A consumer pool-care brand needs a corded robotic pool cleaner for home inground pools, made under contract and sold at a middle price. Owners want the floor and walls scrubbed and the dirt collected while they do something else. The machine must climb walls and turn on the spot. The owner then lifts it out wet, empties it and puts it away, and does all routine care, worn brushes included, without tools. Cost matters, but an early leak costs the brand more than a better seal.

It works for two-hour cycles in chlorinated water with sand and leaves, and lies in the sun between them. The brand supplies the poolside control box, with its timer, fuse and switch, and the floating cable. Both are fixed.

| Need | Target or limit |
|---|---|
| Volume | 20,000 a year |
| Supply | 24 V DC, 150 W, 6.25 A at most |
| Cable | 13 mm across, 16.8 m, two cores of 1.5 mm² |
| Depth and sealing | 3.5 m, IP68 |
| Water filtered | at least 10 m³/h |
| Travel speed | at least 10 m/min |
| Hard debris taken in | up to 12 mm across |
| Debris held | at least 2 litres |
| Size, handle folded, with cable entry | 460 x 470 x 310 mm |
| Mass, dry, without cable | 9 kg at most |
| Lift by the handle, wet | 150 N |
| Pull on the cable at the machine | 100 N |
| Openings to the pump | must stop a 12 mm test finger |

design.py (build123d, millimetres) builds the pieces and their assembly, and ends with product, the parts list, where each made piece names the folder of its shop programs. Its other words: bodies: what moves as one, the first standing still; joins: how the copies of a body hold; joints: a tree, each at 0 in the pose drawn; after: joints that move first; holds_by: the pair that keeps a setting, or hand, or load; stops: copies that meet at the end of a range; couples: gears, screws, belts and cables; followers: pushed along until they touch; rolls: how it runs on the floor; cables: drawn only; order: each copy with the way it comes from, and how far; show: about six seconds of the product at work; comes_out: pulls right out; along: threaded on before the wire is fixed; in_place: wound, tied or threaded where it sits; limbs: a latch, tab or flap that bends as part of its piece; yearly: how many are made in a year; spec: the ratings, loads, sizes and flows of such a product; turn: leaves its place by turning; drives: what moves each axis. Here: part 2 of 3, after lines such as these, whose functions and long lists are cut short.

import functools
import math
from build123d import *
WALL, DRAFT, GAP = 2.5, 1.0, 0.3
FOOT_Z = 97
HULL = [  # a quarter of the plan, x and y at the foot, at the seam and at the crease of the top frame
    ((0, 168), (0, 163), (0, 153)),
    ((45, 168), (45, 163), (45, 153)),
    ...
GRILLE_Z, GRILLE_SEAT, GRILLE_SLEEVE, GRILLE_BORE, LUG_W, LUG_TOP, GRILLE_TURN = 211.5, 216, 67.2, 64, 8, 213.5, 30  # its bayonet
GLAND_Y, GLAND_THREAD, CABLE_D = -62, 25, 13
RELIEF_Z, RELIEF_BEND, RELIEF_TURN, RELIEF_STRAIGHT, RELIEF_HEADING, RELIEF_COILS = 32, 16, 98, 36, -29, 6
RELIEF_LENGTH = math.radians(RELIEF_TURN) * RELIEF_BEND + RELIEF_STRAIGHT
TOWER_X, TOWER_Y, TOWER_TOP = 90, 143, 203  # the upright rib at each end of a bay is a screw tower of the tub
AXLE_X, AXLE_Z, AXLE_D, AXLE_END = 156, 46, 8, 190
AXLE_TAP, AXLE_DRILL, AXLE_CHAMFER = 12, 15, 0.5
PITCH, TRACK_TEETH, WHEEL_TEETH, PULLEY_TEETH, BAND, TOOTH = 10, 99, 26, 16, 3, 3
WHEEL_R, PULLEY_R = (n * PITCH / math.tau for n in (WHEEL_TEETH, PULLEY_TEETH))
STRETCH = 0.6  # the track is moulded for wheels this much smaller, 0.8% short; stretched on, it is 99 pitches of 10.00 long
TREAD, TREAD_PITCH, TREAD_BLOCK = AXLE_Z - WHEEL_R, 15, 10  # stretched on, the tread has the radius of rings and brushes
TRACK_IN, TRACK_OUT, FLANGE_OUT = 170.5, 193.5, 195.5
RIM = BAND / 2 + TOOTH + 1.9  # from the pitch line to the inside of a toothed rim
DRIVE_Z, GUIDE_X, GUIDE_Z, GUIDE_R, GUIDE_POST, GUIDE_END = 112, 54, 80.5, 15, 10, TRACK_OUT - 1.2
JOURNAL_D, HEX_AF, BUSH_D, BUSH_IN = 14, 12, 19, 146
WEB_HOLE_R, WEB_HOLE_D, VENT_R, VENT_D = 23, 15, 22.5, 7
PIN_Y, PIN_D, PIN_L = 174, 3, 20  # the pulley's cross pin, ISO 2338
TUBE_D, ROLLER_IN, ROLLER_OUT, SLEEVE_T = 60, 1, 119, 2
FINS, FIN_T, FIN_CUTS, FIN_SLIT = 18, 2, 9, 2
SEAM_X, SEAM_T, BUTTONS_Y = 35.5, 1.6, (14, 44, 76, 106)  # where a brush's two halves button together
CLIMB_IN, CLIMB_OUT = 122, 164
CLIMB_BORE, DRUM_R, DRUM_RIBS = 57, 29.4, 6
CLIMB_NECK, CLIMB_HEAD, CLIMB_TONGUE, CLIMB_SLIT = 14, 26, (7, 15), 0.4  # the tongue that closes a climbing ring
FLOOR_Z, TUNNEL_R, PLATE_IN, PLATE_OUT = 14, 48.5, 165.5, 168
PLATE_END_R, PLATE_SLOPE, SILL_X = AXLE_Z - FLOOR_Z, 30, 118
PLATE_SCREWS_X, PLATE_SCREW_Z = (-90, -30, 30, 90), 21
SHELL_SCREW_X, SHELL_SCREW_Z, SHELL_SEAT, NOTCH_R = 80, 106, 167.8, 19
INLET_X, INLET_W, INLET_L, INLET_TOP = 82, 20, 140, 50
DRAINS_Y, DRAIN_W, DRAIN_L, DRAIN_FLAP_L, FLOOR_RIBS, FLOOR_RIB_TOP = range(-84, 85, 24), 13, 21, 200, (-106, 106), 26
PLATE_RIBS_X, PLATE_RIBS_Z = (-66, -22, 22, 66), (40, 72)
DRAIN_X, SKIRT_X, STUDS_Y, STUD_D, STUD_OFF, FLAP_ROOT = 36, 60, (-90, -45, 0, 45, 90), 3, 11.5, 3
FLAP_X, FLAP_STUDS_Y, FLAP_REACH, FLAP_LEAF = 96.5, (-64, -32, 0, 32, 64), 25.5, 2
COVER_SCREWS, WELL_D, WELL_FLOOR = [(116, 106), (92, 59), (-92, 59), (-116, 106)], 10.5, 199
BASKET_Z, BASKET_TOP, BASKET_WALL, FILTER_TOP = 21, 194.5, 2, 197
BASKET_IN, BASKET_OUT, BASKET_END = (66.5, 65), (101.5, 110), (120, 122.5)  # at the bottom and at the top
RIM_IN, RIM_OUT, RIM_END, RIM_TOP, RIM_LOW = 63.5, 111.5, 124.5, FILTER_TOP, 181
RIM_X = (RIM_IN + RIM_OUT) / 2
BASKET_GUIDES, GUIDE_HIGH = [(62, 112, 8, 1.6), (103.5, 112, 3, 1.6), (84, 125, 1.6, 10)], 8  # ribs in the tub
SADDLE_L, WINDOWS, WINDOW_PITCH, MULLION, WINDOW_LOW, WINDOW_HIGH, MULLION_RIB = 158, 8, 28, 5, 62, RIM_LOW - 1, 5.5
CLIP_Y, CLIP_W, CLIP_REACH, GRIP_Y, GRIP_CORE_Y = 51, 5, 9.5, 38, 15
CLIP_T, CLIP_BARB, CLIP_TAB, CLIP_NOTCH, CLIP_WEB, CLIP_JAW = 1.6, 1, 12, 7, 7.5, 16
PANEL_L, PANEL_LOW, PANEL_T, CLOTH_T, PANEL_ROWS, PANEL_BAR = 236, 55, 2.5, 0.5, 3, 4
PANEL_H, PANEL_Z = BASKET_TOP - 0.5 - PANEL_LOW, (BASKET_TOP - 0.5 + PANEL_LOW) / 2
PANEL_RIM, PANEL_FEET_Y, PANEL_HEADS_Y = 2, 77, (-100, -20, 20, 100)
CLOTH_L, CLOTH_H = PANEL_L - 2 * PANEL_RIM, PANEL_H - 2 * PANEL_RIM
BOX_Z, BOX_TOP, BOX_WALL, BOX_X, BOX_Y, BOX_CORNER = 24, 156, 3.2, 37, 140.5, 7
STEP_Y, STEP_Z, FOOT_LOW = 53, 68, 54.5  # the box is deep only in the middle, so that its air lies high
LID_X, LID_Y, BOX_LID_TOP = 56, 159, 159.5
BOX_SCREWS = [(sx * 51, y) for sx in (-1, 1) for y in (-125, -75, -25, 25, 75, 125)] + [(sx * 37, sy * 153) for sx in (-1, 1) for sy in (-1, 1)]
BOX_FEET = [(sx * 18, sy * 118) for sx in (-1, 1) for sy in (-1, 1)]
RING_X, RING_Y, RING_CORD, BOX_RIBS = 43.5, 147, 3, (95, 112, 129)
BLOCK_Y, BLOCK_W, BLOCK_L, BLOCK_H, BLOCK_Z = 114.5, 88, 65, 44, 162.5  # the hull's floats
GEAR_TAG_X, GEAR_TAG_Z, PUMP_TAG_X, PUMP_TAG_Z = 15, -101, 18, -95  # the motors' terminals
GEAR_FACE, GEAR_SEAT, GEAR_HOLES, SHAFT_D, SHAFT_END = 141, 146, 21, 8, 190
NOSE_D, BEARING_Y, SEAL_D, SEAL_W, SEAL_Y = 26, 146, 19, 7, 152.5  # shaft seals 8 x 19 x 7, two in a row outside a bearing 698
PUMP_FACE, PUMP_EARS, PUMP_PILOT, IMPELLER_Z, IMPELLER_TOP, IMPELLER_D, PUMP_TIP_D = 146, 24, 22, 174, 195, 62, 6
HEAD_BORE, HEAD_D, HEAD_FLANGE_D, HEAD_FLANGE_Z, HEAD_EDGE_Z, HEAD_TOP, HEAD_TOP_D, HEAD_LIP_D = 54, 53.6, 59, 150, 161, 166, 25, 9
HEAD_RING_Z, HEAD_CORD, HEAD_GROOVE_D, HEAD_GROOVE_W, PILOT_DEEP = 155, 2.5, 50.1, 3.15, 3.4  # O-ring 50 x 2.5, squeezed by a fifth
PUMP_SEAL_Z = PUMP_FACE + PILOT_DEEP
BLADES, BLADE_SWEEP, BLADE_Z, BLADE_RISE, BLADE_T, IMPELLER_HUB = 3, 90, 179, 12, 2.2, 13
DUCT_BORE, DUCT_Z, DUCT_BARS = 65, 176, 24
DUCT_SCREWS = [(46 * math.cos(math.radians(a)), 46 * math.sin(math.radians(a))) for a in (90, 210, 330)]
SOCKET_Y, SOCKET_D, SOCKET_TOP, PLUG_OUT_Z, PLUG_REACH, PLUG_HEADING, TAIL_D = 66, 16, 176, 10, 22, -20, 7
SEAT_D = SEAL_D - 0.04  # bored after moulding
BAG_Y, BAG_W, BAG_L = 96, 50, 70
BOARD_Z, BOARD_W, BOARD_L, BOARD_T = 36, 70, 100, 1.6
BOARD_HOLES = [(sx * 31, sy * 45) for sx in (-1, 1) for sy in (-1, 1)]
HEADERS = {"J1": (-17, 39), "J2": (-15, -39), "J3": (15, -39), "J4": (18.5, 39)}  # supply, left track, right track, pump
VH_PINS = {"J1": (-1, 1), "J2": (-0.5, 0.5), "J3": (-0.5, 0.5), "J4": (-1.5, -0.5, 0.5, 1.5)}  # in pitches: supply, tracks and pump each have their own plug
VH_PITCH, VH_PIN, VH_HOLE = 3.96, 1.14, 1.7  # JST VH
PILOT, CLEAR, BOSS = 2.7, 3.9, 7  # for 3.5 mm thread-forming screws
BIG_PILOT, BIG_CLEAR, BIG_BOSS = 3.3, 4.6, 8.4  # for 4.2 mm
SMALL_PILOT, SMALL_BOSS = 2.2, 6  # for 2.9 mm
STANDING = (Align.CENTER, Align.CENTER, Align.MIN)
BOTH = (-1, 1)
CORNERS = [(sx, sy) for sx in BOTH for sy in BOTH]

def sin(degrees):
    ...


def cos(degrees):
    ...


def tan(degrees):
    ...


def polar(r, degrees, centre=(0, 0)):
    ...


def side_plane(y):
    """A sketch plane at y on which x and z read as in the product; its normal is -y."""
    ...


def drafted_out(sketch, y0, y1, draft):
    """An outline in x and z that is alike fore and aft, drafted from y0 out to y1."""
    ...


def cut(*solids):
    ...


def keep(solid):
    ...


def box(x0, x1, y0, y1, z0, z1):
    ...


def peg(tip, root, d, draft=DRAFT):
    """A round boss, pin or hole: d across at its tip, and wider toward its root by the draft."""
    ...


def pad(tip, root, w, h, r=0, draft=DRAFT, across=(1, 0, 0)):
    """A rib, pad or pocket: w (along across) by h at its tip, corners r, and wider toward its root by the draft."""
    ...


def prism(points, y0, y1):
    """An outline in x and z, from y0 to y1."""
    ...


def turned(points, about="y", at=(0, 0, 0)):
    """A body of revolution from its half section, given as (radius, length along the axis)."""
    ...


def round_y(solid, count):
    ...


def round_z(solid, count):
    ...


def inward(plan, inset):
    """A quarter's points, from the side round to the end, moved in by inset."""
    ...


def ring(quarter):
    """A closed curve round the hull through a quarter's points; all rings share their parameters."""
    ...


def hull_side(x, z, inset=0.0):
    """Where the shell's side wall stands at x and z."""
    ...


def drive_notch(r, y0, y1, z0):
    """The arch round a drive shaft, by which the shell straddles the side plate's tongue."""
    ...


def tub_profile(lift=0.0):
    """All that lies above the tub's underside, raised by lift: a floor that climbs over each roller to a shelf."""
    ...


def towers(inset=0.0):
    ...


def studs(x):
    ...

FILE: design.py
def footprint(inset=0.0):
    """The plan of the shell's foot, moved in by inset and carried down with draft: an outer face spreads, an inner one closes."""
    spread = math.copysign((FOOT_Z - FLOOR_Z) * tan(0.6), 1 - inset)
    return Solid.make_loft([ring([(x, y, z) for x, y in inward([row[0] for row in HULL], by)])
        for z, by in ((FLOOR_Z - 1, inset - spread), (FOOT_Z + 1, inset))], ruled=True)


def box_posts(inset=0.0):
    return [peg((x, y, FOOT_LOW - inset * WALL / 2), (x, y, FLOOR_Z + 1 - inset), 14 - 2 * inset) for x, y in BOX_FEET]


def make_chassis_tub():
    """The shell stands on its shelves and sills all round, so that water enters only by the two inlets."""
    floor = FLOOR_Z + WALL
    with BuildPart() as p:
        add(tub_profile())
        with BuildPart(mode=Mode.PRIVATE) as room:
            add(tub_profile(WALL))
            cut(*[pad((s * (SILL_X + 50), 0, FOOT_Z), (s * (SILL_X + 50), 0, AXLE_Z), 100, 400) - footprint(WALL) for s in BOTH])
        cut(room.part)
        keep(footprint())
        keep(box(-250, 250, -PLATE_IN, PLATE_IN, 0, FOOT_Z))
        add(towers() + box_posts())
        for s in BOTH:
            add(pad((s * INLET_X, 0, INLET_TOP), (s * INLET_X, 0, floor - 1), INLET_W + 4, INLET_L + 4, 5))
            middle, wide = s * (BASKET_IN[0] + BASKET_OUT[0]) / 2, BASKET_OUT[0] - BASKET_IN[0]
            funnel = pad((middle, 0, BASKET_Z - 0.5), (middle, 0, BASKET_Z + GUIDE_HIGH + 1), wide + 0.6, 2 * BASKET_END[0] + 0.6, draft=12)
            add([pad((s * x, t * y, BASKET_Z + GUIDE_HIGH), (s * x, t * y, floor - 1), w, h) - funnel for t in BOTH for x, y, w, h in BASKET_GUIDES])
            add([pad((x, s * (PLATE_IN - 7.1), PLATE_SCREW_Z + 3.5), (x, s * (PLATE_IN - 7.1), floor - 1), BOSS - 0.5, 14, draft=0.6)
                for x in PLATE_SCREWS_X])
        add([pad((0, y, FLOOR_RIB_TOP), (0, y, floor - 1), 2 * SKIRT_X + 8, 1.5) for y in FLOOR_RIBS])
        cut(*towers(2), *box_posts(2), *[peg((sx * TOWER_X, sy * TOWER_Y, TOWER_TOP - 3), (sx * TOWER_X, sy * TOWER_Y, TOWER_TOP + 1), BIG_CLEAR, 0)
            for sx, sy in CORNERS])
        cut(*[pad((s * INLET_X, 0, INLET_TOP + 1), (s * INLET_X, 0, FLOOR_Z - 1), INLET_W, INLET_L, 3) for s in BOTH])
        cut(*[box(s * DRAIN_X - DRAIN_W / 2, s * DRAIN_X + DRAIN_W / 2, y - DRAIN_L / 2, y + DRAIN_L / 2, FLOOR_Z - 1, floor + 1) for s in BOTH
            for y in DRAINS_Y])
        cut(*[peg((x, y, FLOOR_Z - 1), (x, y, floor + 1), STUD_D, 0) for x, y in studs(DRAIN_X - STUD_OFF) + studs(SKIRT_X)])
        cut(*[peg((x, y, FOOT_LOW - 3), (x, y, FOOT_LOW + 1), BIG_CLEAR, 0) for x, y in BOX_FEET], *tub_screw_holes())
    return p.part


def tub_screw_holes(past=1):
    return [peg((x, s * (PLATE_IN - 12), PLATE_SCREW_Z), (x, s * (PLATE_IN + past), PLATE_SCREW_Z), PILOT - 0.1, 0.5) for s in BOTH
        for x in PLATE_SCREWS_X]


def make_side_plate():
    """Carries the wheels' bushings, the guide wheels, the motor unit's nose and the side cover. Its ends stay 14 mm inside
    the tread, so that only what drives meets a wall."""
    lug = hull_side(SHELL_SCREW_X, SHELL_SCREW_Z + 6, WALL + 0.1)
    with BuildPart() as p:
        with BuildSketch(side_plane(PLATE_OUT)):
            with BuildLine():
                end = CenterArc((AXLE_X, AXLE_Z), PLATE_END_R, -90, 180 - PLATE_SLOPE)
                Line((0, FLOOR_Z), end @ 0)
                Polyline(end @ 1, ((end @ 1).X - (FOOT_Z - (end @ 1).Y) / tan(PLATE_SLOPE), FOOT_Z), (0, FOOT_Z))
                mirror(about=Plane.YZ)
            make_face()
        extrude(amount=WALL)
        add(drive_notch(NOTCH_R, PLATE_IN, PLATE_OUT, FOOT_Z - 1))
        add(peg((0, PLATE_IN - 5, DRIVE_Z), (0, PLATE_IN, DRIVE_Z), NOSE_D + 4.6))
        for s in BOTH:
            add(peg((s * AXLE_X, BUSH_IN, AXLE_Z), (s * AXLE_X, PLATE_IN, AXLE_Z), BUSH_D + 4.4))
            add([Pos(s * AXLE_X, 0, AXLE_Z) * rib for rib in round_y(pad((18, PLATE_IN - 9, 0), (18, PLATE_IN + 1, 0), 15, 1.4), 6)])
            add([pad((s * (AXLE_X - 44), TRACK_IN - 0.6, z), (s * (AXLE_X - 44), PLATE_OUT - 1, z), 84, 2) for z in (AXLE_Z - 18, AXLE_Z + 18)])
            add(peg((s * GUIDE_X, GUIDE_END, GUIDE_Z), (s * GUIDE_X, PLATE_OUT - 1, GUIDE_Z), GUIDE_POST - 0.4, 0.5))
            add([pad((s * GUIDE_X, PLATE_IN - 6, GUIDE_Z + 1), (s * GUIDE_X, PLATE_IN + 1, GUIDE_Z + 1), w, h) for w, h in ((50, 1.5), (1.5, 21))])
            add(box(s * (SHELL_SCREW_X - 7), s * (SHELL_SCREW_X + 7), lug - WALL, lug, FOOT_Z - 1, SHELL_SCREW_Z + 6))
            add(pad((s * SHELL_SCREW_X, lug - WALL, FOOT_Z - 1.7), (s * SHELL_SCREW_X, PLATE_IN + 0.5, FOOT_Z - 1.7), 14.2, 2.8))
            add(peg((s * SHELL_SCREW_X, lug - 12, SHELL_SCREW_Z), (s * SHELL_SCREW_X, lug - 1, SHELL_SCREW_Z), BOSS))
        add([pad((0, PLATE_IN - 5, z), (0, PLATE_IN + 1, z), 190, 1.4) for z in PLATE_RIBS_Z])
        low, high = PLATE_RIBS_Z
        add([pad((x, PLATE_IN - 5, (low + high) / 2), (x, PLATE_IN + 1, (low + high) / 2), 1.4, high - low) for x in PLATE_RIBS_X])
        for x, z in COVER_SCREWS:
            if z > FOOT_Z:
                add(prism([(x - 9, FOOT_Z - 8), (x + 9, FOOT_Z - 8), (x + 5, z + 5), (x - 5, z + 5)], PLATE_OUT - 1.2, PLATE_OUT + 1.3))
            add(peg((x, WELL_FLOOR - 2, z), (x, PLATE_OUT, z), BOSS, 0.6))
        cut(*[peg((x, WELL_FLOOR - 20, z), (x, WELL_FLOOR - 2, z), PILOT - 0.2, 0.5) for x, z in COVER_SCREWS])
        cut(*[peg((x, WELL_FLOOR - 22, z), (x, PLATE_IN - 1, z), 3.4, 0.6) for x, z in COVER_SCREWS])
        cut(peg((0, PLATE_OUT + 1, DRIVE_Z), (0, PLATE_IN - 6, DRIVE_Z), NOSE_D + 0.4))
        cut(*[peg((x, PLATE_IN - 1, PLATE_SCREW_Z), (x, PLATE_OUT + 1, PLATE_SCREW_Z), CLEAR, 0) for x in PLATE_SCREWS_X])
        for s in BOTH:
            cut(peg((s * AXLE_X, BUSH_IN - 1, AXLE_Z), (s * AXLE_X, PLATE_OUT + 1, AXLE_Z), BUSH_D, 0.5),
                box(s * AXLE_X - 1.7, s * AXLE_X + 1.7, PLATE_IN, PLATE_OUT + 1, AXLE_Z - BUSH_D / 2 - 1.6, AXLE_Z),
                peg((s * GUIDE_X, PLATE_OUT + 1, GUIDE_Z), (s * GUIDE_X, TRACK_OUT, GUIDE_Z), BIG_PILOT - 0.3, 0.5),
                peg((s * SHELL_SCREW_X, lug - 13, SHELL_SCREW_Z), (s * SHELL_SCREW_X, lug + 1, SHELL_SCREW_Z), PILOT - 0.1, 0.5))
    return p.part


def flap_studs(grip, places=STUDS_Y):
    """Pull-through studs along y, with a barb past a wall of this thickness."""
    r = STUD_D / 2
    return [turned([(0, -0.5), (r, -0.5), (r, grip), (r + 0.6, grip), (r + 0.6, grip + 0.5), (r - 0.5, grip + 2.5), (0, grip + 2.5)], "z", (0, y, 0))
        for y in places]


def make_inlet_flap():
    """Lies over the slot in a filter's floor, on studs along one edge. The flow swings it up about a thin strip.
    Its leaf is thick enough to span the slot under a full filter's water."""
    with BuildPart() as p:
        with BuildSketch():
            with Locations(((2.5 - FLAP_REACH) / 2, 0)):
                RectangleRounded(FLAP_REACH + 2.5, INLET_L + 6, 2)
        extrude(amount=-FLAP_LEAF)
        cut(box(-FLAP_ROOT - 3, -FLAP_ROOT + 1, -INLET_L, INLET_L, -FLAP_LEAF, -0.65), box(-FLAP_ROOT, FLAP_ROOT, -INLET_L, INLET_L, -FLAP_LEAF, -1))
        add(flap_studs(BASKET_WALL, FLAP_STUDS_Y))
    return p.part


def make_drain_flap():
    """Hangs under a drain grid; the pump sucks it shut, and it falls open when the robot is lifted."""
    with BuildPart() as p:
        with BuildSketch():
            with Locations((8.5, 0)):
                RectangleRounded(25, DRAIN_FLAP_L, 2)
        extrude(amount=-1)
        add(flap_studs(WALL))
    return p.part


def make_suction_skirt():
    """A soft lip beside each inlet, which leads the flow along the pool's floor."""
    with BuildPart() as p:
        add(prism([(-5, 0), (6, 0), (5.7, 3 - FLOOR_Z), (4.5, 3 - FLOOR_Z), (4.2, -1.6), (-5, -1.6)], -ROLLER_OUT, ROLLER_OUT))
        add(flap_studs(WALL))
    return p.part


# ---------------------------------------------------------------- tracks and rollers

@functools.cache
def track_runs():
    """The pitch line, from the top of the pulley: for each wheel its centre, its radius (negative where the track passes under it),
    the heading on to it and the turn round it, the length at which it is reached and the straight that follows."""
    guide, pulley, wheel = STRETCH - GUIDE_R - TREAD, PULLEY_R - STRETCH, WHEEL_R - STRETCH
    wheels = [((0, DRIVE_Z), pulley), ((-GUIDE_X, GUIDE_Z), guide), ((-AXLE_X, AXLE_Z), wheel), ((AXLE_X, AXLE_Z), wheel),
        ((GUIDE_X, GUIDE_Z), guide), ((0, DRIVE_Z), pulley)]
    runs, heading, length = [], math.pi, 0
    for (centre, r), (to, to_r) in zip(wheels, wheels[1:] + wheels[:1]):
        apart = math.dist(centre, to)
        leave = math.atan2(to[1] - centre[1], to[0] - centre[0]) + math.asin((r - to_r) / apart) if apart else math.pi
        turn = math.copysign((math.copysign(1, r) * (leave - heading)) % math.tau, r)
        straight = math.sqrt(apart ** 2 - (r - to_r) ** 2) if apart else 0
        runs.append((centre, r, heading, turn, length, straight))
        heading, length = heading + turn, length + turn * r + straight
    return runs, length


def on_track(s, out=0.0):
    """The point s along the pitch line, and out toward the tread."""
    runs, length = track_runs()
    (x, z), r, heading, turn, start, _ = [run for run in runs if run[4] <= s % length][-1]
    along = s % length - start
    way, ahead = heading + min(along, turn * r) / r, max(along - turn * r, 0)
    return x + (r + out) * math.sin(way) + ahead * math.cos(way), z - (r + out) * math.cos(way) + ahead * math.sin(way)


def track_side(out):
    edges = []
    for _, r, _, turn, start, straight in track_runs()[0]:
        a, b, c, d = (Vector(on_track(start + s, out)) for s in (0, turn * r / 2, turn * r, turn * r + straight))
        edges += [Edge.make_three_point_arc(a, b, c)] + ([Edge.make_line(c, d)] if straight else [])
    return Wire(edges)


def wheel_phase():
    """How far the rear wheel is turned so that a groove meets a tooth of the track."""
    runs, length = track_runs()
    pitch = length / TRACK_TEETH
    x, z = on_track(pitch * round((runs[3][4] + runs[3][3] * WHEEL_R / 2) / pitch))
    return math.degrees(math.atan2(z - AXLE_Z, x - AXLE_X))


def make_track():
    """Teeth inside, and two staggered rows of tread blocks outside.
    A track is a round ring until it is stretched on; this one is drawn and moulded as it lies on its wheels"""
    length, half = track_runs()[1], (TRACK_OUT - TRACK_IN) / 2
    teeth, blocks = TRACK_TEETH, TRACK_TEETH * PITCH // TREAD_PITCH
    tooth = [(-2.1, 0), (-2.1, -BAND / 2), (-1.2, -BAND / 2 - TOOTH), (1.2, -BAND / 2 - TOOTH), (2.1, -BAND / 2), (2.1, 0)]
    block = [(-TREAD_BLOCK / 2, 0.5), (0, 0.5), (TREAD_BLOCK / 2, 0.5), (TREAD_BLOCK / 2 - 0.6, TREAD), (0, TREAD), (0.6 - TREAD_BLOCK / 2, TREAD)]
    with BuildPart() as p:
        add(Solid.extrude(side_plane(-half) * Face(track_side(BAND / 2), [track_side(-BAND / 2)]), (0, 2 * half, 0)))
        add([prism([on_track(k * length / teeth + s, out) for s, out in tooth], -half, half) for k in range(teeth)])
        add([prism([on_track((k + row / 4) * length / blocks + s, out) for s, out in block], 0, row * half) for k in range(blocks) for row in BOTH])
    return p.part


def toothed(pitch_r, teeth):
    """A drum with a groove for each tooth of the track, drafted from its outer end."""
    r, y0, y1 = pitch_r - BAND / 2, TRACK_IN, TRACK_OUT + GAP
    with BuildPart() as p:
        add(peg((0, y0, 0), (0, y1, 0), 2 * r - 0.3, 0.6))
        with BuildSketch(mode=Mode.PRIVATE) as groove:
            Polygon((r - TOOTH - 0.6, -1.6), (r + 1, -3.1), (r + 1, 3.1), (r - TOOTH - 0.6, 1.6), align=None)
        cut(*round_y(drafted_out(groove.sketch, y0 - 1, y1 + 1, 0.6), teeth))
    return p.solid()


def hexagon(af, y0, y1):
    with BuildSketch() as s:
        RegularPolygon(af / 2, 6, major_radius=False)
    return drafted_out(s.sketch, y0, y1, 0.5)


def make_wheel():
    """A toothed rim with a flange, on a web with six ribs."""
    rim, web, hub = WHEEL_R - RIM, AXLE_END - GAP, 9
    with BuildPart() as p:
        add(toothed(WHEEL_R, WHEEL_TEETH))
        add(peg((0, FLANGE_OUT, 0), (0, TRACK_OUT + GAP, 0), 2 * WHEEL_R + BAND))
        cut(turned([(hub, TRACK_IN - 1), (rim + 0.3, TRACK_IN - 1), (rim, web - WALL), (hub + 0.3, web - WALL)]),
            peg((0, web, 0), (0, FLANGE_OUT + 1, 0), 2 * rim))
        add(round_y(pad(((rim + hub) / 2, TRACK_IN + 2, 0), ((rim + hub) / 2, web - 1, 0), rim - hub + 1, 1.4, draft=0.6), 6))
        cut(hexagon(HEX_AF + 0.25, TRACK_IN - 0.5, web + 1), *round_y(Rot(0, 30, 0) * peg((WEB_HOLE_R, web - 4, 0), (WEB_HOLE_R, web + 1, 0),
            WEB_HOLE_D, 0), 6))
    return p.part


def flatted(d, flat, tip, root):
    """The hole for a shaft with one flat, which looks along +x; it fits at its tip and is drafted toward its root."""
    beside = Vector(flat + d, 0, 0)
    return peg(tip, root, d, 0.55) - pad(beside + root + (Vector(root) - tip) * 0.01, beside + tip + (Vector(tip) - root) * 0.01,
        2 * d - 2 * math.dist(tip, root) * tan(0.55), 2 * d, draft=0.55)


def make_drive_pulley():
    """The shaft's cross pin lies in a slot and drives it: 10 MPa at 2.5 N m."""
    rim, web, hub = PULLEY_R - RIM, SHAFT_END + GAP, 6.5
    with BuildPart() as p:
        add(toothed(PULLEY_R, PULLEY_TEETH))
        cut(turned([(hub, TRACK_IN - 1), (rim + 0.3, TRACK_IN - 1), (rim, web), (hub + 0.3, web)]),
            peg((0, web + WALL, 0), (0, TRACK_OUT + 1, 0), 2 * rim))
        add(round_y(pad(((rim + hub) / 2, TRACK_IN + 1, 0), ((rim + hub) / 2, web + 1, 0), rim - hub + 1, 1.4, draft=0.6), 4))
        add(pad((0, TRACK_IN, 0), (0, web + 1, 0), PIN_L + 5, PIN_D + 4.4, 2, 0.5))
        lands = round_y(Rot(0, 45, 0) * box(SHAFT_D / 2, hub - 1, TRACK_IN, SHAFT_END, -0.5, 0.5), 4)  # they centre the drafted bore from end to end
        cut(peg((0, SHAFT_END, 0), (0, TRACK_IN - 1, 0), SHAFT_D + 0.3, 0.5).cut(*lands), pad((0, SHAFT_END, 0), (0, TRACK_IN - 1, 0), PIN_L + 0.2, PIN_D - 0.2, draft=0.5),
            peg((0, TRACK_IN + 0.6, 0), (0, TRACK_IN - 0.1, 0), SHAFT_D + 0.05, 45), peg((0, TRACK_IN, 0), (0, TRACK_OUT, 0), 4.4, 0))
    return p.part


def make_guide_wheel():
    """Runs on the tread, and wraps the track round the pulley."""
    r, bore, y0, y1 = GUIDE_R, GUIDE_POST / 2, PLATE_OUT + GAP, TRACK_OUT - 1.5
    with BuildPart() as p:
        add(turned([(bore + 0.6, y0), (r + 3, y0), (r + 3, TRACK_IN - GAP), (r + 0.1, TRACK_IN - GAP), (r - 0.1, y1), (r - 2.1, y1),
            (r - 2.3, y0 + 2), (bore + 2.4, y0 + 2), (bore + 2.2, y1), (bore + 0.05, y1), (bore + 0.25, y0 + 0.4)]))
        add(round_y(pad((bore + 5, y1 - 1, 0), (bore + 5, y0 + 1, 0), 6.5, 1.1, draft=0.5), 6))
    return p.part


def make_bushing():
    """Flanged, with a lug that keeps it from turning in the side plate."""
    r, bore = BUSH_D / 2, JOURNAL_D / 2
    with BuildPart() as p:
        add(turned([(bore + 0.5, BUSH_IN), (r - 0.5, BUSH_IN), (r - 0.05, BUSH_IN + 0.6), (r + 0.14, PLATE_OUT), (r + 3.5, PLATE_OUT),
            (r + 3.5, TRACK_IN - GAP), (bore + 0.1, TRACK_IN - GAP), (bore + 0.32, BUSH_IN + 0.5)]))
        add(box(-1.5, 1.5, PLATE_IN + 0.2, PLATE_OUT + 1, -r - 1.4, -r + 1))
    return p.part


def tube_r(y):
    return TUBE_D / 2 - (ROLLER_OUT - y) * tan(0.5)


def make_roller_adapter():
    """Plugs into a roller's tube and runs in the bushing."""
    bore, r, plug, disc = AXLE_D / 2 + 0.1, JOURNAL_D / 2, TUBE_D / 2 - 1.96, ROLLER_OUT + WALL
    with BuildPart() as p:
        add(turned([(0, ROLLER_OUT), (plug - 2, ROLLER_OUT), (plug - 1.9, ROLLER_OUT - 10), (plug - 0.6, ROLLER_OUT - 10),
            (plug - 0.085, ROLLER_OUT - 9.4), (plug, ROLLER_OUT), (TUBE_D / 2 + SLEEVE_T, ROLLER_OUT),
                    (TUBE_D / 2 + SLEEVE_T, disc), (r + 1.05, disc), (r + 0.8, BUSH_IN - GAP), (r + 0.1, BUSH_IN - GAP), (r - 0.13, TRACK_IN),
                    (0, TRACK_IN)]))
        add(hexagon(HEX_AF, TRACK_IN, AXLE_END - GAP))
        add(drive_lugs())
        add(turned([(DRUM_R - 2.4, disc - 1), (DRUM_R, disc - 1), (DRUM_R - 0.4, CLIMB_OUT - 1.5), (DRUM_R - 1.1, CLIMB_OUT - 0.5),
            (DRUM_R - 2, CLIMB_OUT - 0.5)]))
        add(round_y(pad((DRUM_R, CLIMB_OUT - 4, 0), (DRUM_R, disc - 1, 0), 2, 1.2, draft=0.5), DRUM_RIBS))
        add(round_y(prism([(r, -0.8), (DRUM_R - 1, -0.8), (DRUM_R - 1, 0.8), (r, 0.8)], disc - 1, disc + 2.8), DRUM_RIBS))
        cut(peg((0, AXLE_END, 0), (0, ROLLER_OUT - 1, 0), 2 * bore, 0.5))
    return p.part


def drive_lugs(grow=0.0):
    """Two lugs on the adapter, which key the tube and each half of the brush; grown, the notches for them."""
    r = TUBE_D / 2 - 0.6 + grow
    return round_y(Rot(0, 180 / FINS - 90, 0) * pad((r, ROLLER_OUT - 6 - 2 * grow, 0), (r, ROLLER_OUT + 1, 0), 4.4 + 8 * grow, 3.2 + 2 * grow), 2)


def make_climbing_ring():
    """Open-cell PVA foam, stretched on the adapter's drum. It soaks full, so that it gives no lift, and grips wet tiles.
    It is split, and a tongue that presses in from outside closes it, so that a worn ring comes off without tools."""
    long, slit, (step, end) = CLIMB_OUT - CLIMB_IN, CLIMB_SLIT, CLIMB_TONGUE
    neck, head = CLIMB_NECK / 2, CLIMB_HEAD / 2
    tongue = [(0, long), (0, neck), (step, neck), (step, head), (end, head)]
    socket = [(end + slit, head + slit), (step - slit, head + slit), (step - slit, neck + slit), (slit, neck + slit), (slit, long)]
    outline = tongue + [(x, -z) for x, z in tongue[::-1]] + [(x, -z) for x, z in socket[::-1]] + socket
    with BuildPart() as p:
        Cylinder(AXLE_Z, long, align=STANDING)
        Hole(CLIMB_BORE / 2)
        cut(Pos(0, 0, long / 2) * prism(outline, 0, AXLE_Z + 1))
    return p.part


def make_roller_tube():
    """The two tubes of a roller bear on each other by the noses of their hubs."""
    r0, r1, bore, nose = tube_r(ROLLER_IN), tube_r(ROLLER_OUT), AXLE_D / 2 + 0.15, GAP / 2
    with BuildPart() as p:
        add(turned([(bore + 0.5, nose), (bore + 2.2, nose), (bore + 2.6, ROLLER_IN), (r0, ROLLER_IN), (r1, ROLLER_OUT), (r1 - 2, ROLLER_OUT),
            (r0 - 2, ROLLER_IN + 2), (bore + 2.2, ROLLER_IN + 2), (bore + 2, ROLLER_IN + 14), (bore, ROLLER_IN + 14), (bore + 0.15, nose + 0.5)]))
        cut(*drive_lugs(0.2))
        cut(*round_y(peg((VENT_R, ROLLER_IN - 1, 0), (VENT_R, ROLLER_IN + 3, 0), VENT_D, 0), 6))
    return p.part


def make_brush():
    """Half of a soft sleeve with rows of slit fins. Two halves button together round the tube, whose size is 2.2% over their bore,
    so that a worn brush comes off without tools."""
    root, step = tube_r(ROLLER_IN) + SLEEVE_T - 1, (ROLLER_OUT - ROLLER_IN + FIN_SLIT) / (FIN_CUTS + 1)
    fin = prism([(root, -FIN_T / 2 - 0.3), (AXLE_Z, -FIN_T / 2), (AXLE_Z, FIN_T / 2), (root, FIN_T / 2 + 0.3)], ROLLER_IN, ROLLER_OUT)
    with BuildPart() as p:
        add([Rot(0, -360 * (k + 0.5) / FINS, 0) * fin for k in range(FINS // 2)])
        cut(*[turned([(TUBE_D / 2 + SLEEVE_T + 3, y - FIN_SLIT), (AXLE_Z + 1, y - FIN_SLIT), (AXLE_Z + 1, y), (TUBE_D / 2 + SLEEVE_T + 3, y)])
            for y in (ROLLER_IN + step * k for k in range(1, FIN_CUTS + 1))])
        add(peg((0, ROLLER_IN, 0), (0, ROLLER_OUT, 0), 2 * (tube_r(ROLLER_IN) + SLEEVE_T), 0.5))
        add(box(-SEAM_X - 3, SEAM_X + 3, ROLLER_IN, ROLLER_OUT, 0, SEAM_T))
        split(bisect_by=Plane.XY)
        cut(peg((0, ROLLER_IN - 1, 0), (0, ROLLER_OUT + 1, 0), 2 * tube_r(ROLLER_IN - 1) - 1.3, 0.5), *drive_lugs(0.2))
        add([Pos(-SEAM_X, 0, 0) * Rot(0, 180, 0) * stud for stud in flap_studs(SEAM_T, BUTTONS_Y)])
        cut(*[peg((SEAM_X, y, -1), (SEAM_X, y, SEAM_T + 0.5), STUD_D, 0) for y in BUTTONS_Y])
    return p.part

def make_axle():
    """Runs through both halves of a roller, and is tapped M4 at each end."""
    r, point = AXLE_D / 2, 1.65 / tan(59)
    half = [(0, AXLE_END - AXLE_DRILL - point), (1.65, AXLE_END - AXLE_DRILL), (1.65, AXLE_END - AXLE_TAP), (2, AXLE_END - AXLE_TAP), (2, AXLE_END),
        (r - AXLE_CHAMFER, AXLE_END), (r, AXLE_END - AXLE_CHAMFER)]
    with BuildPart() as p:
        add(turned(half + [(a, -b) for a, b in half[::-1]], "z"))
    return p.part


# ---------------------------------------------------------------- filters

def basket_at(sizes, z):
    return sizes[0] + (sizes[1] - sizes[0]) * (z - BASKET_Z) / (BASKET_TOP - BASKET_Z)


def basket_body(inset=0.0):
    """Its floor rises in a saddle over the tub's inlet, so that the catch slides off the flap into a sump at each end."""
    low, high = BASKET_Z + inset, BASKET_TOP - 1 + 3 * inset
    across = prism([(basket_at(x, z) + s * inset, z) for x, s, z in ((BASKET_IN, 1, low), (BASKET_OUT, -1, low), (BASKET_OUT, -1, high),
        (BASKET_IN, 1, high))], -200, 200)
    half = [(basket_at(BASKET_END, 250) - inset, 250), (basket_at(BASKET_END, 0) - inset, 0), (SADDLE_L / 2 + 6 + inset, 0),
        (SADDLE_L / 2 + inset, INLET_TOP + inset)]
    return across & Rot(0, 0, 90) * prism(half + [(-y, z) for y, z in half[::-1]], -200, 200)


def panel_planes():
    """The basket's two long faces, each with its normal outward and its origin at the panel's middle."""
    return [Plane((basket_at(x, PANEL_Z), 0, PANEL_Z), x_dir=(0, s, 0), z_dir=(s * (BASKET_TOP - BASKET_Z), 0, -s * (x[1] - x[0])))
        for x, s in ((BASKET_IN, -1), (BASKET_OUT, 1))]


def window_places():
    return [WINDOW_PITCH * (k - (WINDOWS - 1) / 2) for k in range(WINDOWS)]


def basket_openings(plane):
    z = (WINDOW_LOW + WINDOW_HIGH) / 2 - PANEL_Z
    return [plane * pad((y, z, -BASKET_WALL - 0.4), (y, z, 1), WINDOW_PITCH - MULLION, WINDOW_HIGH - WINDOW_LOW, 2, 8) for y in window_places()]


def mullion_ribs(plane):
    """They carry a clogged panel."""
    low, high = WINDOW_LOW - PANEL_Z, WINDOW_HIGH - PANEL_Z
    belly = Rot(0, 0, 90) * prism([(low - 6, -1), (low + 20, MULLION_RIB), (high - 24, MULLION_RIB), (high - 6, 1.4), (high + 3, 1.4), (high + 3, -1)], -200, 200)
    return [plane * (pad((y + WINDOW_PITCH / 2, 0, MULLION_RIB + 1), (y + WINDOW_PITCH / 2, 0, -2), 2.2, 2 * PANEL_H) & belly) for y in window_places()[:-1]]


def panel_feet(plane):
    """Steps on the saddle, each with a finger that keeps the panel's lower edge at the wall."""
    s = round(plane.z_dir.X)
    wall = basket_at(BASKET_OUT if s > 0 else BASKET_IN, PANEL_LOW) - s * BASKET_WALL
    section = [(-1, INLET_TOP + 1), (-1, PANEL_LOW), (PANEL_T - 0.1, PANEL_LOW), (PANEL_T + 0.4, PANEL_LOW + 3), (PANEL_T + 1.6, PANEL_LOW + 3),
        (PANEL_T + 2.2, INLET_TOP + 1)]
    return [prism([(wall - s * x, z) for x, z in section], -200, 200) & pad((wall, t * PANEL_FEET_Y, PANEL_LOW + 4), (wall, t * PANEL_FEET_Y, INLET_TOP), 20, 2)
        for t in BOTH]


def make_filter_basket():
    wide = RIM_OUT - RIM_IN
    with BuildPart() as p:
        add(basket_body())
        add(pad((RIM_X, 0, RIM_TOP), (RIM_X, 0, RIM_LOW), wide, 2 * RIM_END, 3, 0.5))
        cut(basket_body(BASKET_WALL), pad((RIM_X, 0, BASKET_TOP), (RIM_X, 0, RIM_TOP + 1), wide - 4, 2 * RIM_END - 4, 1.5))
        for plane in panel_planes():
            cut(*basket_openings(plane))
            add(mullion_ribs(plane) + panel_feet(plane))
        cut(pad((INLET_X, 0, INLET_TOP + 3), (INLET_X, 0, INLET_TOP - 1), INLET_W, INLET_L, 3))
        cut(*[peg((FLAP_X, y, INLET_TOP - 1), (FLAP_X, y, INLET_TOP + 3), STUD_D, 0) for y in FLAP_STUDS_Y])
    return p.part


def make_filter_top():
    wide, long = RIM_OUT - RIM_IN - 4.6, 2 * RIM_END - 4.6
    with BuildPart() as p:
        add(pad((RIM_X, 0, FILTER_TOP), (RIM_X, 0, BASKET_TOP), wide, long, 1.5))
        add(pad((RIM_X, 0, FILTER_TOP - 12), (RIM_X, 0, BASKET_TOP + 1), 26, 2 * GRIP_Y - 10, 4))
        cut(pad((RIM_X, 0, FILTER_TOP - 10), (RIM_X, 0, FILTER_TOP + 1), 22, 2 * GRIP_Y - 14, 2))
        add(pad((RIM_X, 0, FILTER_TOP + 2), (RIM_X, 0, FILTER_TOP - 11), 11, 38, 1.5))
        cut(pad((RIM_X, 0, FILTER_TOP - 10), (RIM_X, 0, FILTER_TOP + 3), 6, 22, 1),
            *[pad((RIM_X, s * GRIP_CORE_Y, FILTER_TOP), (RIM_X, s * GRIP_CORE_Y, FILTER_TOP - 13), 6, 3.6) for s in BOTH])
        add([pad((RIM_X, s * y, FILTER_TOP + 2.5), (RIM_X, s * y, FILTER_TOP - 1), wide - 4, 2, 0.8) for s in BOTH for y in (GRIP_Y, RIM_END - 8)])
        inner = BASKET_OUT[1] - BASKET_WALL - PANEL_T - RIM_X  # fingers that keep the panels' upper edges at the walls
        add([pad((RIM_X + s * (inner - 1.6), y, BASKET_TOP - 5), (RIM_X + s * (inner - 1.6), y, BASKET_TOP + 1), 1, 10, draft=5) for s in BOTH
            for y in PANEL_HEADS_Y])
        edge = RIM_OUT - RIM_X
        for sx, sy in CORNERS:  # for each clip a notch, which also lets the filter's air out, and a pocket for its jaw
            y0, y1 = (sy * CLIP_Y + s * CLIP_NOTCH / 2 for s in BOTH)
            cut(box(RIM_X + sx * (edge - CLIP_WEB), RIM_X + sx * edge, y0, y1, BASKET_TOP - 1, FILTER_TOP + 1),
                box(RIM_X + sx * (edge - CLIP_JAW - 0.2), RIM_X + sx * (edge - CLIP_JAW + 1.7), y0, y1, BASKET_TOP - 1, BASKET_TOP + 0.6))
    return p.part


def make_filter_clip():
    """Its T and a jaw snap on the edge of the filter's top, and stay there. Its leg catches under the basket's rim, and a thumb on the tab
    frees it with 2 N, at 1% of strain. Origin on the rim's upper edge; it reaches in along -x."""
    deep, back, under = RIM_TOP - RIM_LOW, 0.25 + CLIP_T, BASKET_TOP - RIM_TOP
    with BuildPart() as p:
        add(prism([(-CLIP_REACH, 0), (0.25, 0), (0.25, -deep), (0.15 - CLIP_BARB, -deep), (0.15 - CLIP_BARB, -deep - 0.5), (0.5, -deep - 3),
            (back, -deep - 3), (back, 1), (back - 1, 2), (-CLIP_REACH, 2)], -CLIP_W / 2, CLIP_W / 2))
        add([pad((-CLIP_REACH, s * 9, 1.5), (-CLIP_REACH, 0, 1.5), 4.4, 2.8, draft=0.6) for s in BOTH])
        add([Pos(1.1, 0, -deep - 2.4) * Rot(0, -22, 0) * pad((0, s * CLIP_TAB / 2, -2.6), (0, 0, -2.6), 1.3, 5.6) for s in BOTH])
        add([pad((-3.2, s * (CLIP_NOTCH / 2 - 0.1), -0.6), (-3.2, 0, -0.6), 1.3, 2.6) for s in BOTH])
        add(prism([(1.3 - CLIP_WEB, 1), (-CLIP_WEB, 1), (-CLIP_WEB, under), (1.6 - CLIP_JAW, under), (1.6 - CLIP_JAW, under + 0.4), (1 - CLIP_JAW, under + 0.4),
            (-CLIP_JAW, under - 0.4), (-CLIP_JAW, under - 1.2), (1.3 - CLIP_WEB, under - 1.2)], -CLIP_W / 2, CLIP_W / 2))
    return p.part


def make_filter_panel():
    """A grid that is moulded onto its cloth. It stands inside the basket, where the flow presses it on the mullions,
    and lifts out to be rinsed or changed."""
    row = (WINDOW_HIGH - WINDOW_LOW + PANEL_BAR) / PANEL_ROWS
    with BuildPart() as p:
        with BuildSketch():
            RectangleRounded(PANEL_L, PANEL_H, 4)
            with Locations((0, (WINDOW_LOW + WINDOW_HIGH) / 2 - PANEL_Z)), GridLocations(WINDOW_PITCH, row, WINDOWS, PANEL_ROWS):
                RectangleRounded(WINDOW_PITCH - MULLION, row - PANEL_BAR, 2, mode=Mode.SUBTRACT)
        extrude(amount=PANEL_T)
        cut(Pos(0, 0, PANEL_T - CLOTH_T) * make_filter_cloth())
    return p.part


def make_filter_cloth():
    """Polyester mesh."""
    with BuildPart() as p:
        with BuildSketch():
            RectangleRounded(CLOTH_L, CLOTH_H, 2)
        extrude(amount=CLOTH_T)
    return p.part


# ---------------------------------------------------------------- motor unit

def box_body(grow=0.0):
    """The room in the motor box, grown by grow: shallow under the gearmotors, and deep under the pump motor, where the board lies."""
    top, draft = BOX_TOP + 1 - grow / BOX_WALL, 0.7
    whole = pad((0, 0, BOX_Z + BOX_WALL - grow), (0, 0, top), 2 * (BOX_X + grow), 2 * (BOX_Y + grow), BOX_CORNER + grow, draft)
    steps = [pad((0, s * 150, STEP_Z + BOX_WALL - grow), (0, s * 150, 0), 200, 2 * (150 - STEP_Y - 1 - grow), draft=draft) for s in BOTH]
    return whole.cut(*steps).solid()


def gear_screws():
    return [(sx * GEAR_HOLES, DRIVE_Z + sz * GEAR_HOLES) for sx, sz in CORNERS]


def box_side_holes(s):
    """The bores at one end of the box: shaft, bearing and seal, and the gearmotor's four screws."""
    y0, y1 = GEAR_FACE - 0.5, PLATE_OUT - 1
    r = SEAT_D / 2
    bore = [(0, y0), (8.3, y0), (8.4, BEARING_Y), (r, BEARING_Y), (r, y1 - 0.8), (r + 0.5, y1), (r + 0.5, y1 + 1), (0, y1 + 1)]
    return [turned([(r, s * y) for r, y in bore], at=(0, 0, DRIVE_Z))] + [peg((x, s * y0, z), (x, s * (GEAR_FACE + 6), z), 4.3, 0)
        for x, z in gear_screws()]


def make_motor_box():
    under = BOX_TOP - 4.5
    with BuildPart() as p:
        add(box_body(BOX_WALL))
        add(pad((0, 0, under), (0, 0, BOX_TOP), 2 * LID_X, 2 * LID_Y, 16))
        add([peg((x, y, BOX_TOP - 14), (x, y, under + 1), BOSS + 0.4) for x, y in BOX_SCREWS])
        add([pad((math.copysign(44.5, x), y, BOX_TOP - 13), (math.copysign(44.5, x), y, under + 1), 8, 2) for x, y in BOX_SCREWS[:12]])
        add([peg((x, y, FOOT_LOW), (x, y, STEP_Z + 1), BIG_BOSS) for x, y in BOX_FEET])
        for s in BOTH:
            add(peg((0, s * (PLATE_OUT - 1), DRIVE_Z), (0, s * (GEAR_FACE + 2), DRIVE_Z), NOSE_D - 0.2, 0.5))
            add([peg((x, s * GEAR_SEAT, z), (x, s * (GEAR_FACE + 2), z), 11, 5) for x, z in gear_screws()])
        with BuildPart(mode=Mode.PRIVATE) as room:
            add(box_body())
            cut(*[pad((sx * GEAR_HOLES, sy * (GEAR_FACE + 2), DRIVE_Z + GEAR_HOLES + 5), (sx * GEAR_HOLES, sy * (GEAR_FACE + 2), STEP_Z), 8, 4,
                draft=0) for sx, sy in CORNERS])
            cut(*[peg((x, y, BOARD_Z), (x, y, BOX_Z), SMALL_BOSS) for x, y in BOARD_HOLES])
        cut(room.part)
        add([pad((x, BAG_Y + y, STEP_Z + 13), (x, BAG_Y + y, STEP_Z + 1), w, h, draft=0.5) for s in BOTH
            for x, y, w, h in ((s * (BAG_W / 2 + 0.7), 0, 1.8, BAG_L - 10), (0, s * (BAG_L / 2 + 0.7), BAG_W - 10, 1.8))])
        with BuildPart(mode=Mode.PRIVATE) as groove:  # for a 3 mm cord, squeezed by a fifth
            add(pad((0, 0, BOX_TOP - 2.4), (0, 0, BOX_TOP + 1), 2 * RING_X + 4, 2 * RING_Y + 4, 15, 0))
            cut(pad((0, 0, BOX_TOP - 3), (0, 0, BOX_TOP + 2), 2 * RING_X - 4, 2 * RING_Y - 4, 11, 0))
        cut(groove.part, *box_side_holes(1), *box_side_holes(-1))
        cut(*[peg((x, y, BOX_TOP - 13.2), (x, y, BOX_TOP), PILOT, 0.5) for x, y in BOX_SCREWS])
        cut(*[peg((x, y, STEP_Z + 1), (x, y, FOOT_LOW), BIG_PILOT, 0.5) for x, y in BOX_FEET])
        cut(*[peg((x, y, BOARD_Z - 9), (x, y, BOARD_Z), SMALL_PILOT, 0.5) for x, y in BOARD_HOLES])
    return p.part


def make_box_cover():
    """Carries the pump motor with its head, the duct, the cable's socket, and in two trays the hull's floats."""
    top, ears = BOX_LID_TOP, [(sx * PUMP_EARS, sy * PUMP_EARS) for sx, sy in CORNERS]
    with BuildPart() as p:
        add(pad((0, 0, top), (0, 0, BOX_TOP), 2 * LID_X, 2 * LID_Y, 16))
        for s in BOTH:
            add(pad((0, s * BLOCK_Y, BLOCK_Z + 12), (0, s * BLOCK_Y, top - 1), BLOCK_W + 2.6, BLOCK_L + 2.6, 2, 0.5))
            cut(pad((0, s * BLOCK_Y, top), (0, s * BLOCK_Y, BLOCK_Z + 13), BLOCK_W - 1, BLOCK_L - 1, draft=0.5))
            add([pad((0, s * y, BLOCK_Z), (0, s * y, top - 1), BLOCK_W + 1, 1.8) for y in BOX_RIBS])
        add([pad((sx * (BLOCK_W / 2 + 0.4), sy * 63, top + 7), (sx * (BLOCK_W / 2 + 0.4), sy * 63, top - 1), 1.6, 38) for sx, sy in CORNERS])
        add([pad((sx * (BOX_X - 0.2), sy * 95, BOX_TOP - 4), (sx * (BOX_X - 0.2), sy * 95, BOX_TOP + 1), 2.4, 40, draft=5) for sx, sy in CORNERS])
        add(peg((0, 0, HEAD_FLANGE_Z), (0, 0, BOX_TOP + 1), HEAD_BORE + 7))
        add([peg((x, y, DUCT_Z), (x, y, top - 1), BOSS) for x, y in DUCT_SCREWS])
        add([peg((x, y, PUMP_FACE), (x, y, BOX_TOP + 1), BOSS + 0.4) for x, y in ears])
        r = HEAD_BORE / 2
        cut(turned([(0, HEAD_FLANGE_Z - 1), (r + 0.7, HEAD_FLANGE_Z - 1), (r + 0.7, HEAD_FLANGE_Z), (r + 0.08, HEAD_FLANGE_Z + 1.5), (r, top), (r, top + 1),
            (0, top + 1)], "z"))
        cut(*[peg((x, y, BOX_TOP - 1), (x, y, top + 1), CLEAR) for x, y in BOX_SCREWS],
            flatted(SOCKET_D + 0.3, 7.3, (0, SOCKET_Y, BOX_TOP - 1), (0, SOCKET_Y, top + 1)))
        cut(*[peg((x, y, top + 0.5), (x, y, DUCT_Z), PILOT - 0.1, 0.5) for x, y in DUCT_SCREWS],
            *[peg((x, y, BOX_TOP + 1), (x, y, PUMP_FACE), PILOT, 0.5) for x, y in ears])
    return p.part


def make_pump_head():
    """Clamped on the pump motor's face, it stands through the cover into the flow and gives it the motor's 21 W: the can stays near 60 C.
    One bore takes the motor's pilot and two seals with grease between them."""
    r, seals, low, high = HEAD_D / 2, PUMP_SEAL_Z + 2 * SEAL_W, HEAD_RING_Z - HEAD_GROOVE_W / 2, HEAD_RING_Z + HEAD_GROOVE_W / 2
    pilot = PUMP_PILOT / 2 + 0.02
    with BuildPart() as p:
        add(turned([(pilot + 0.4, PUMP_FACE), (HEAD_FLANGE_D / 2, PUMP_FACE), (HEAD_FLANGE_D / 2, HEAD_FLANGE_Z), (r, HEAD_FLANGE_Z), (r, low),
            (HEAD_GROOVE_D / 2, low), (HEAD_GROOVE_D / 2, high), (r, high), (r, HEAD_EDGE_Z), (HEAD_TOP_D / 2, HEAD_TOP), (HEAD_LIP_D / 2, HEAD_TOP),
            (HEAD_LIP_D / 2, seals), (SEAL_D / 2, seals), (SEAL_D / 2, PUMP_SEAL_Z + 1), (SEAL_D / 2 + 0.4, PUMP_SEAL_Z), (pilot, PUMP_SEAL_Z),
            (pilot, PUMP_FACE + 0.4)], "z"))
    return p.part


def make_hull_float():
    """Closed-cell foam high in the hull, between the box's cover and the deck: it rights the robot wherever its handle lies."""
    with BuildPart() as p:
        Box(BLOCK_W, BLOCK_H, BLOCK_L)
    return p.part


def blade(r0, r1, below, above, past=0.0):
    """A helical band from r0 to r1, below and above the blade's middle, and carried on by past degrees at each end."""
    angles = [-past + (BLADE_SWEEP + 2 * past) * k / 8 for k in range(9)]
    heights = [BLADE_Z + BLADE_RISE * a / BLADE_SWEEP for a in angles]
    return Solid.make_loft([Wire.make_polygon([(*polar(r, -a), z + h) for r, h in ((r0, -below), (r1, -below), (r1, above), (r0, above))])
        for a, z in zip(angles, heights)])


def make_impeller():
    """Three blades of 48 mm pitch: 16 cubic metres an hour swept at 2,800 rpm less slip."""
    with BuildPart() as p:
        add(peg((0, 0, IMPELLER_TOP + 2), (0, 0, IMPELLER_Z), IMPELLER_HUB - 0.6, 0.6))
        under = peg((0, 0, IMPELLER_Z - 1), (0, 0, IMPELLER_TOP), IMPELLER_HUB - 0.9, 0.5)  # under a blade the draft runs the other way
        cut(*[sector - under for sector in round_z(blade(IMPELLER_HUB / 2 - 0.9, IMPELLER_HUB, 22, 0, 4), BLADES)])
        add(round_z(blade(IMPELLER_HUB / 2 - 1, IMPELLER_D / 2, BLADE_T / 2, BLADE_T / 2), BLADES))
        cut(flatted(PUMP_TIP_D + 0.02, 2.52, (0, 0, IMPELLER_TOP - 0.5), (0, 0, IMPELLER_Z - 1)),
            peg((0, 0, IMPELLER_Z + 0.5), (0, 0, IMPELLER_Z - 0.1), PUMP_TIP_D + 0.2, 45), peg((0, 0, IMPELLER_Z), (0, 0, IMPELLER_TOP + 3), 3.3, 0))
    return p.part


def make_pump_duct():
    """A bell-mouthed tube round the impeller, on a cage of bars that keeps leaves and fingers out."""
    r, seat, foot = DUCT_BORE / 2, GRILLE_Z - 0.2, BOX_LID_TOP + 1
    with BuildPart() as p:
        add(turned([(r + 2, DUCT_Z), (r + 10, DUCT_Z), (r + 10, DUCT_Z + 2), (r + 2.5, DUCT_Z + 2), (r + 2, seat), (r, seat),
            (r + 0.35, DUCT_Z + 2)], "z"))
        add([pad((x, y, DUCT_Z + 2), (x, y, DUCT_Z), 11, 13, 5, 0, across=(-y, x, 0)) for x, y in DUCT_SCREWS])
        add([bar for k, bar in enumerate(round_z(pad((0, r + 7, foot), (0, r + 7, DUCT_Z + 1), 1.8, 5), DUCT_BARS)) if k % (DUCT_BARS // 3)])
        cut(*[peg((x, y, DUCT_Z - 1), (x, y, DUCT_Z + 3), CLEAR, 0) for x, y in DUCT_SCREWS])
    return p.part


def make_control_board():
    with BuildPart() as p:
        with BuildSketch():
            RectangleRounded(BOARD_W, BOARD_L, 3)
            with Locations(*BOARD_HOLES):
                Circle(1.6, mode=Mode.SUBTRACT)
            with Locations(*[(x + k * VH_PITCH, y) for name, (x, y) in HEADERS.items() for k in VH_PINS[name]]):
                Circle(VH_HOLE / 2, mode=Mode.SUBTRACT)
        extrude(amount=BOARD_T)
    return p.part


# ---------------------------------------------------------------- bought units and standard parts

def make_gearmotor():
    """24 V DC, 3,500 rpm, with a 50:1 gearbox."""
    with BuildPart() as p:
        add(pad((0, 0, -7), (0, 0, 0), 54, 54, 6, 0))
        add(turned([(0, -7), (26, -7), (26, -36), (24, -37), (24, -94), (22, -96), (10, -96), (10, -100), (0, -100)], "z"))
        add([box(-0.5, 0.5, s * GEAR_TAG_X - 2.4, s * GEAR_TAG_X + 2.4, GEAR_TAG_Z, GEAR_TAG_Z + 6) for s in BOTH])
        cut(peg((0, 0, -20), (0, 0, 1), SHAFT_D + 0.05, 0), *[peg((sx * GEAR_HOLES, sy * GEAR_HOLES, -8), (sx * GEAR_HOLES, sy * GEAR_HOLES, 1), 4, 0)
            for sx, sy in CORNERS])
    return p.part


def make_gearmotor_shaft():
    end = SHAFT_END - GEAR_FACE
    with BuildPart() as p:
        add(turned([(0, -20), (SHAFT_D / 2, -20), (SHAFT_D / 2, end - 0.5), (SHAFT_D / 2 - 0.5, end), (2, end), (2, end - 11), (0, end - 11)], "z"))
        cut(peg((-9, 0, PIN_Y - GEAR_FACE), (9, 0, PIN_Y - GEAR_FACE), PIN_D, 0))
    return p.part


def make_pump_motor():
    """24 V DC, 80 W, with four ears on its flange."""
    with BuildPart() as p:
        add(turned([(0, 3), (PUMP_PILOT / 2, 3), (PUMP_PILOT / 2, 0), (30, 0), (30, -7), (28, -7), (28, -86), (25, -89), (12, -89), (12, -97),
            (0, -97)], "z"))
        add([pad((sx * PUMP_EARS, sy * PUMP_EARS, -3), (sx * PUMP_EARS, sy * PUMP_EARS, 0), 10, 10, 4.5, 0) for sx, sy in CORNERS])
        add([box(s * PUMP_TAG_X - 2.4, s * PUMP_TAG_X + 2.4, -0.5, 0.5, PUMP_TAG_Z, PUMP_TAG_Z + 7) for s in BOTH])
        cut(peg((0, 0, -30), (0, 0, 4), SHAFT_D + 0.05, 0), *[peg((sx * PUMP_EARS, sy * PUMP_EARS, -8), (sx * PUMP_EARS, sy * PUMP_EARS, 1), CLEAR, 0)
            for sx, sy in CORNERS])
    return p.part


def make_pump_shaft():
    step, end = IMPELLER_Z + 0.5 - PUMP_FACE, IMPELLER_TOP - 0.5 - PUMP_FACE
    with BuildPart() as p:
        add(turned([(0, -30), (SHAFT_D / 2, -30), (SHAFT_D / 2, step - 1.5), (PUMP_TIP_D / 2, step - 0.5), (PUMP_TIP_D / 2, end - 0.4),
            (PUMP_TIP_D / 2 - 0.4, end), (1.5, end), (1.5, end - 9), (0, end - 9)], "z"))
        cut(box(2.5, 9, -9, 9, step - 0.5, end + 1))
    return p.part


def make_shaft_seal():
    """Its rubber case is 0.25 over its name's size, as DIN 3760 has it."""
    r, lip = (SEAL_D + 0.25) / 2, SHAFT_D / 2
    with BuildPart() as p:
        add(turned([(lip, 0), (r, 0), (r, SEAL_W), (r - 1.5, SEAL_W), (r - 1.5, 2), (lip + 1.8, 2), (lip + 1.8, 5.5), (lip, 5.5), (lip, 4.5),
            (lip + 0.6, 2.5), (lip, 0.8)], "z"))
    return p.part


def make_box_ring():
    with BuildPart() as p:
        with BuildSketch(mode=Mode.PRIVATE) as line:
            RectangleRounded(2 * RING_X, 2 * RING_Y, 13)
        with BuildSketch(Plane.XZ):
            with Locations((RING_X, 0)):
                Circle(RING_CORD / 2)
        sweep(path=line.wire())
    return p.part


def make_sleeve(bore, outside, length):
    """A washer, or one ring of a ball bearing."""
    with BuildPart() as p:
        Cylinder(outside / 2, length, align=STANDING)
        Hole(bore / 2)
    return p.part


def make_cross_pin():
    with BuildPart() as p:
        Cylinder(PIN_D / 2, PIN_L, align=STANDING)
        chamfer(p.edges().filter_by(GeomType.CIRCLE), 0.3)
    return p.part


def make_o_ring(bore, cord):
    with BuildPart() as p:
        Torus((bore + cord) / 2, cord / 2)
    return p.part


def make_screw(d, length, head, high, point):
    """A pan head with a cross recess; point is the length of its tip's taper."""
    with BuildPart() as p:
        add(turned([(0, -length), (d / 10 if point > 1 else d / 2 - point, -length), (d / 2, point - length), (d / 2, 0), (head / 2, 0),
            (head / 2, high / 2), (head / 3, high), (0, high)], "z"))
        cut(*[pad((0, 0, high / 3), (0, 0, high), d / 2, d / 9, draft=12, across=way) for way in ((1, 0, 0), (0, 1, 0))])
    return p.part


def on_relief(s):
    """The plane across the gland's bend relief at s along it: it leaves upright, bends over and runs on straight."""
    turn = min(math.degrees(s / RELIEF_BEND), RELIEF_TURN)
    way = Vector(sin(turn), 0, cos(turn))
    return Plane(Vector(RELIEF_BEND * (1 - cos(turn)), 0, RELIEF_Z + RELIEF_BEND * sin(turn)) + way * (s - math.radians(turn) * RELIEF_BEND),
        x_dir=(0, 1, 0), z_dir=way)


def make_gland():
    """M25 x 1.5, with a clamp that takes the cable's pull and a spiral bend relief; z = 0 bears on the deck."""
    coil, r = RELIEF_LENGTH - 6, CABLE_D / 2 + 0.2
    sections = []
    for k in range(12 * RELIEF_COILS + 1):
        s, out = coil * k / (12 * RELIEF_COILS) - 1, 12.5 - k / (12 * RELIEF_COILS)
        sections.append(Wire.make_polygon([on_relief(s + h).from_local_coords((*polar(v, 30 * k), 0))
            for v, h in ((r + 0.6, -3.2), (out, -2.5), (out, 2.5), (r + 0.6, 3.2))]))
    with BuildPart() as p:
        add(turned([(0, -11), (GLAND_THREAD / 2, -11), (GLAND_THREAD / 2, 0), (14, 0), (14, 26), (13.4, 29), (11, RELIEF_Z), (0, RELIEF_Z)], "z"))
        for z, high in ((0, 6), (9, 13)):
            with BuildSketch(Plane.XY.offset(z)):
                RegularPolygon(14.3, 6, major_radius=False, rotation=15)
                Circle(16, mode=Mode.INTERSECT)
            extrude(amount=high)
        add(on_relief(RELIEF_LENGTH - 9) * turned([(r, 0), (11.8, 0), (11.2, 9), (r, 9)], "z"))
        cut(peg((0, 0, -12), (0, 0, RELIEF_Z + 1), 2 * r, 0))
        add(Solid.make_loft(sections))
    return p.part


def make_nut(thread, across, high):
    with BuildPart() as p:
        with BuildSketch():
            RegularPolygon(across / 2, 6, major_radius=False)
            Circle(thread / 2, mode=Mode.SUBTRACT)
        extrude(amount=high)
    return p.part


def make_socket():
    """IP68 panel socket, two poles, 15 A, M16 with a flat."""
    high = SOCKET_TOP - BOX_LID_TOP
    with BuildPart() as p:
        add(turned([(0, -9), (SOCKET_D / 2, -9), (SOCKET_D / 2, 0), (12, 0), (12, 3), (10, 3), (10, high), (6, high), (6, 5), (0, 5)], "z"))
        cut(box(7.15, 9, -9, 9, -10, 0))
        add(box(5, 6.5, -0.9, 0.9, 5, high))
    return p.part


def make_cable_plug():
    """Keyed and angled, with a coupling nut M20."""
    with BuildPart() as p:
        add(turned([(0, -10), (5.9, -10), (5.9, 0), (10, 0), (10, -8), (11.5, -8), (11.5, 2), (9.5, 3), (8.5, 18), (0, 18)], "z"))
        add(peg((*polar(PLUG_REACH, PLUG_HEADING), PLUG_OUT_Z), (0, 0, PLUG_OUT_Z), 12, 2))
        cut(box(4.8, 6.5, -1, 1, -11, 0))
    return p.part


def header_pins(name, z0, z1, side=VH_PIN):
    return [pad((k * VH_PITCH, 0, z0), (k * VH_PITCH, 0, z1), side, side, draft=0) for k in VH_PINS[name]]


def make_header(name):
    """JST VH, 10 A a pole."""
    half = VH_PINS[name][-1] * VH_PITCH + 1.9
    with BuildPart() as p:
        add([box(-half, half, -3.4, 3.4, 0, 3.2), box(1 - half, half - 1, 2.4, 3.4, 3, 9.4)])
        add(header_pins(name, -3.5, 10.9))
    return p.part


def make_lead_plug(name):
    half = VH_PINS[name][-1] * VH_PITCH + 1.9
    with BuildPart() as p:
        add(box(-half, half, -3.4, 2.4, 3.2, 16.5))
        cut(*header_pins(name, 3, 11.2, VH_PIN - 0.06))
    return p.part


def make_desiccant():
    with BuildPart() as p:
        Box(BAG_W, BAG_L, 12, align=STANDING)
        fillet(p.edges(), 5)
    return p.part


# ---------------------------------------------------------------- places

def aim(point, way):
    """A place whose z axis looks along way."""
    return Plane(point, x_dir=(1, 0, 0), z_dir=way).location
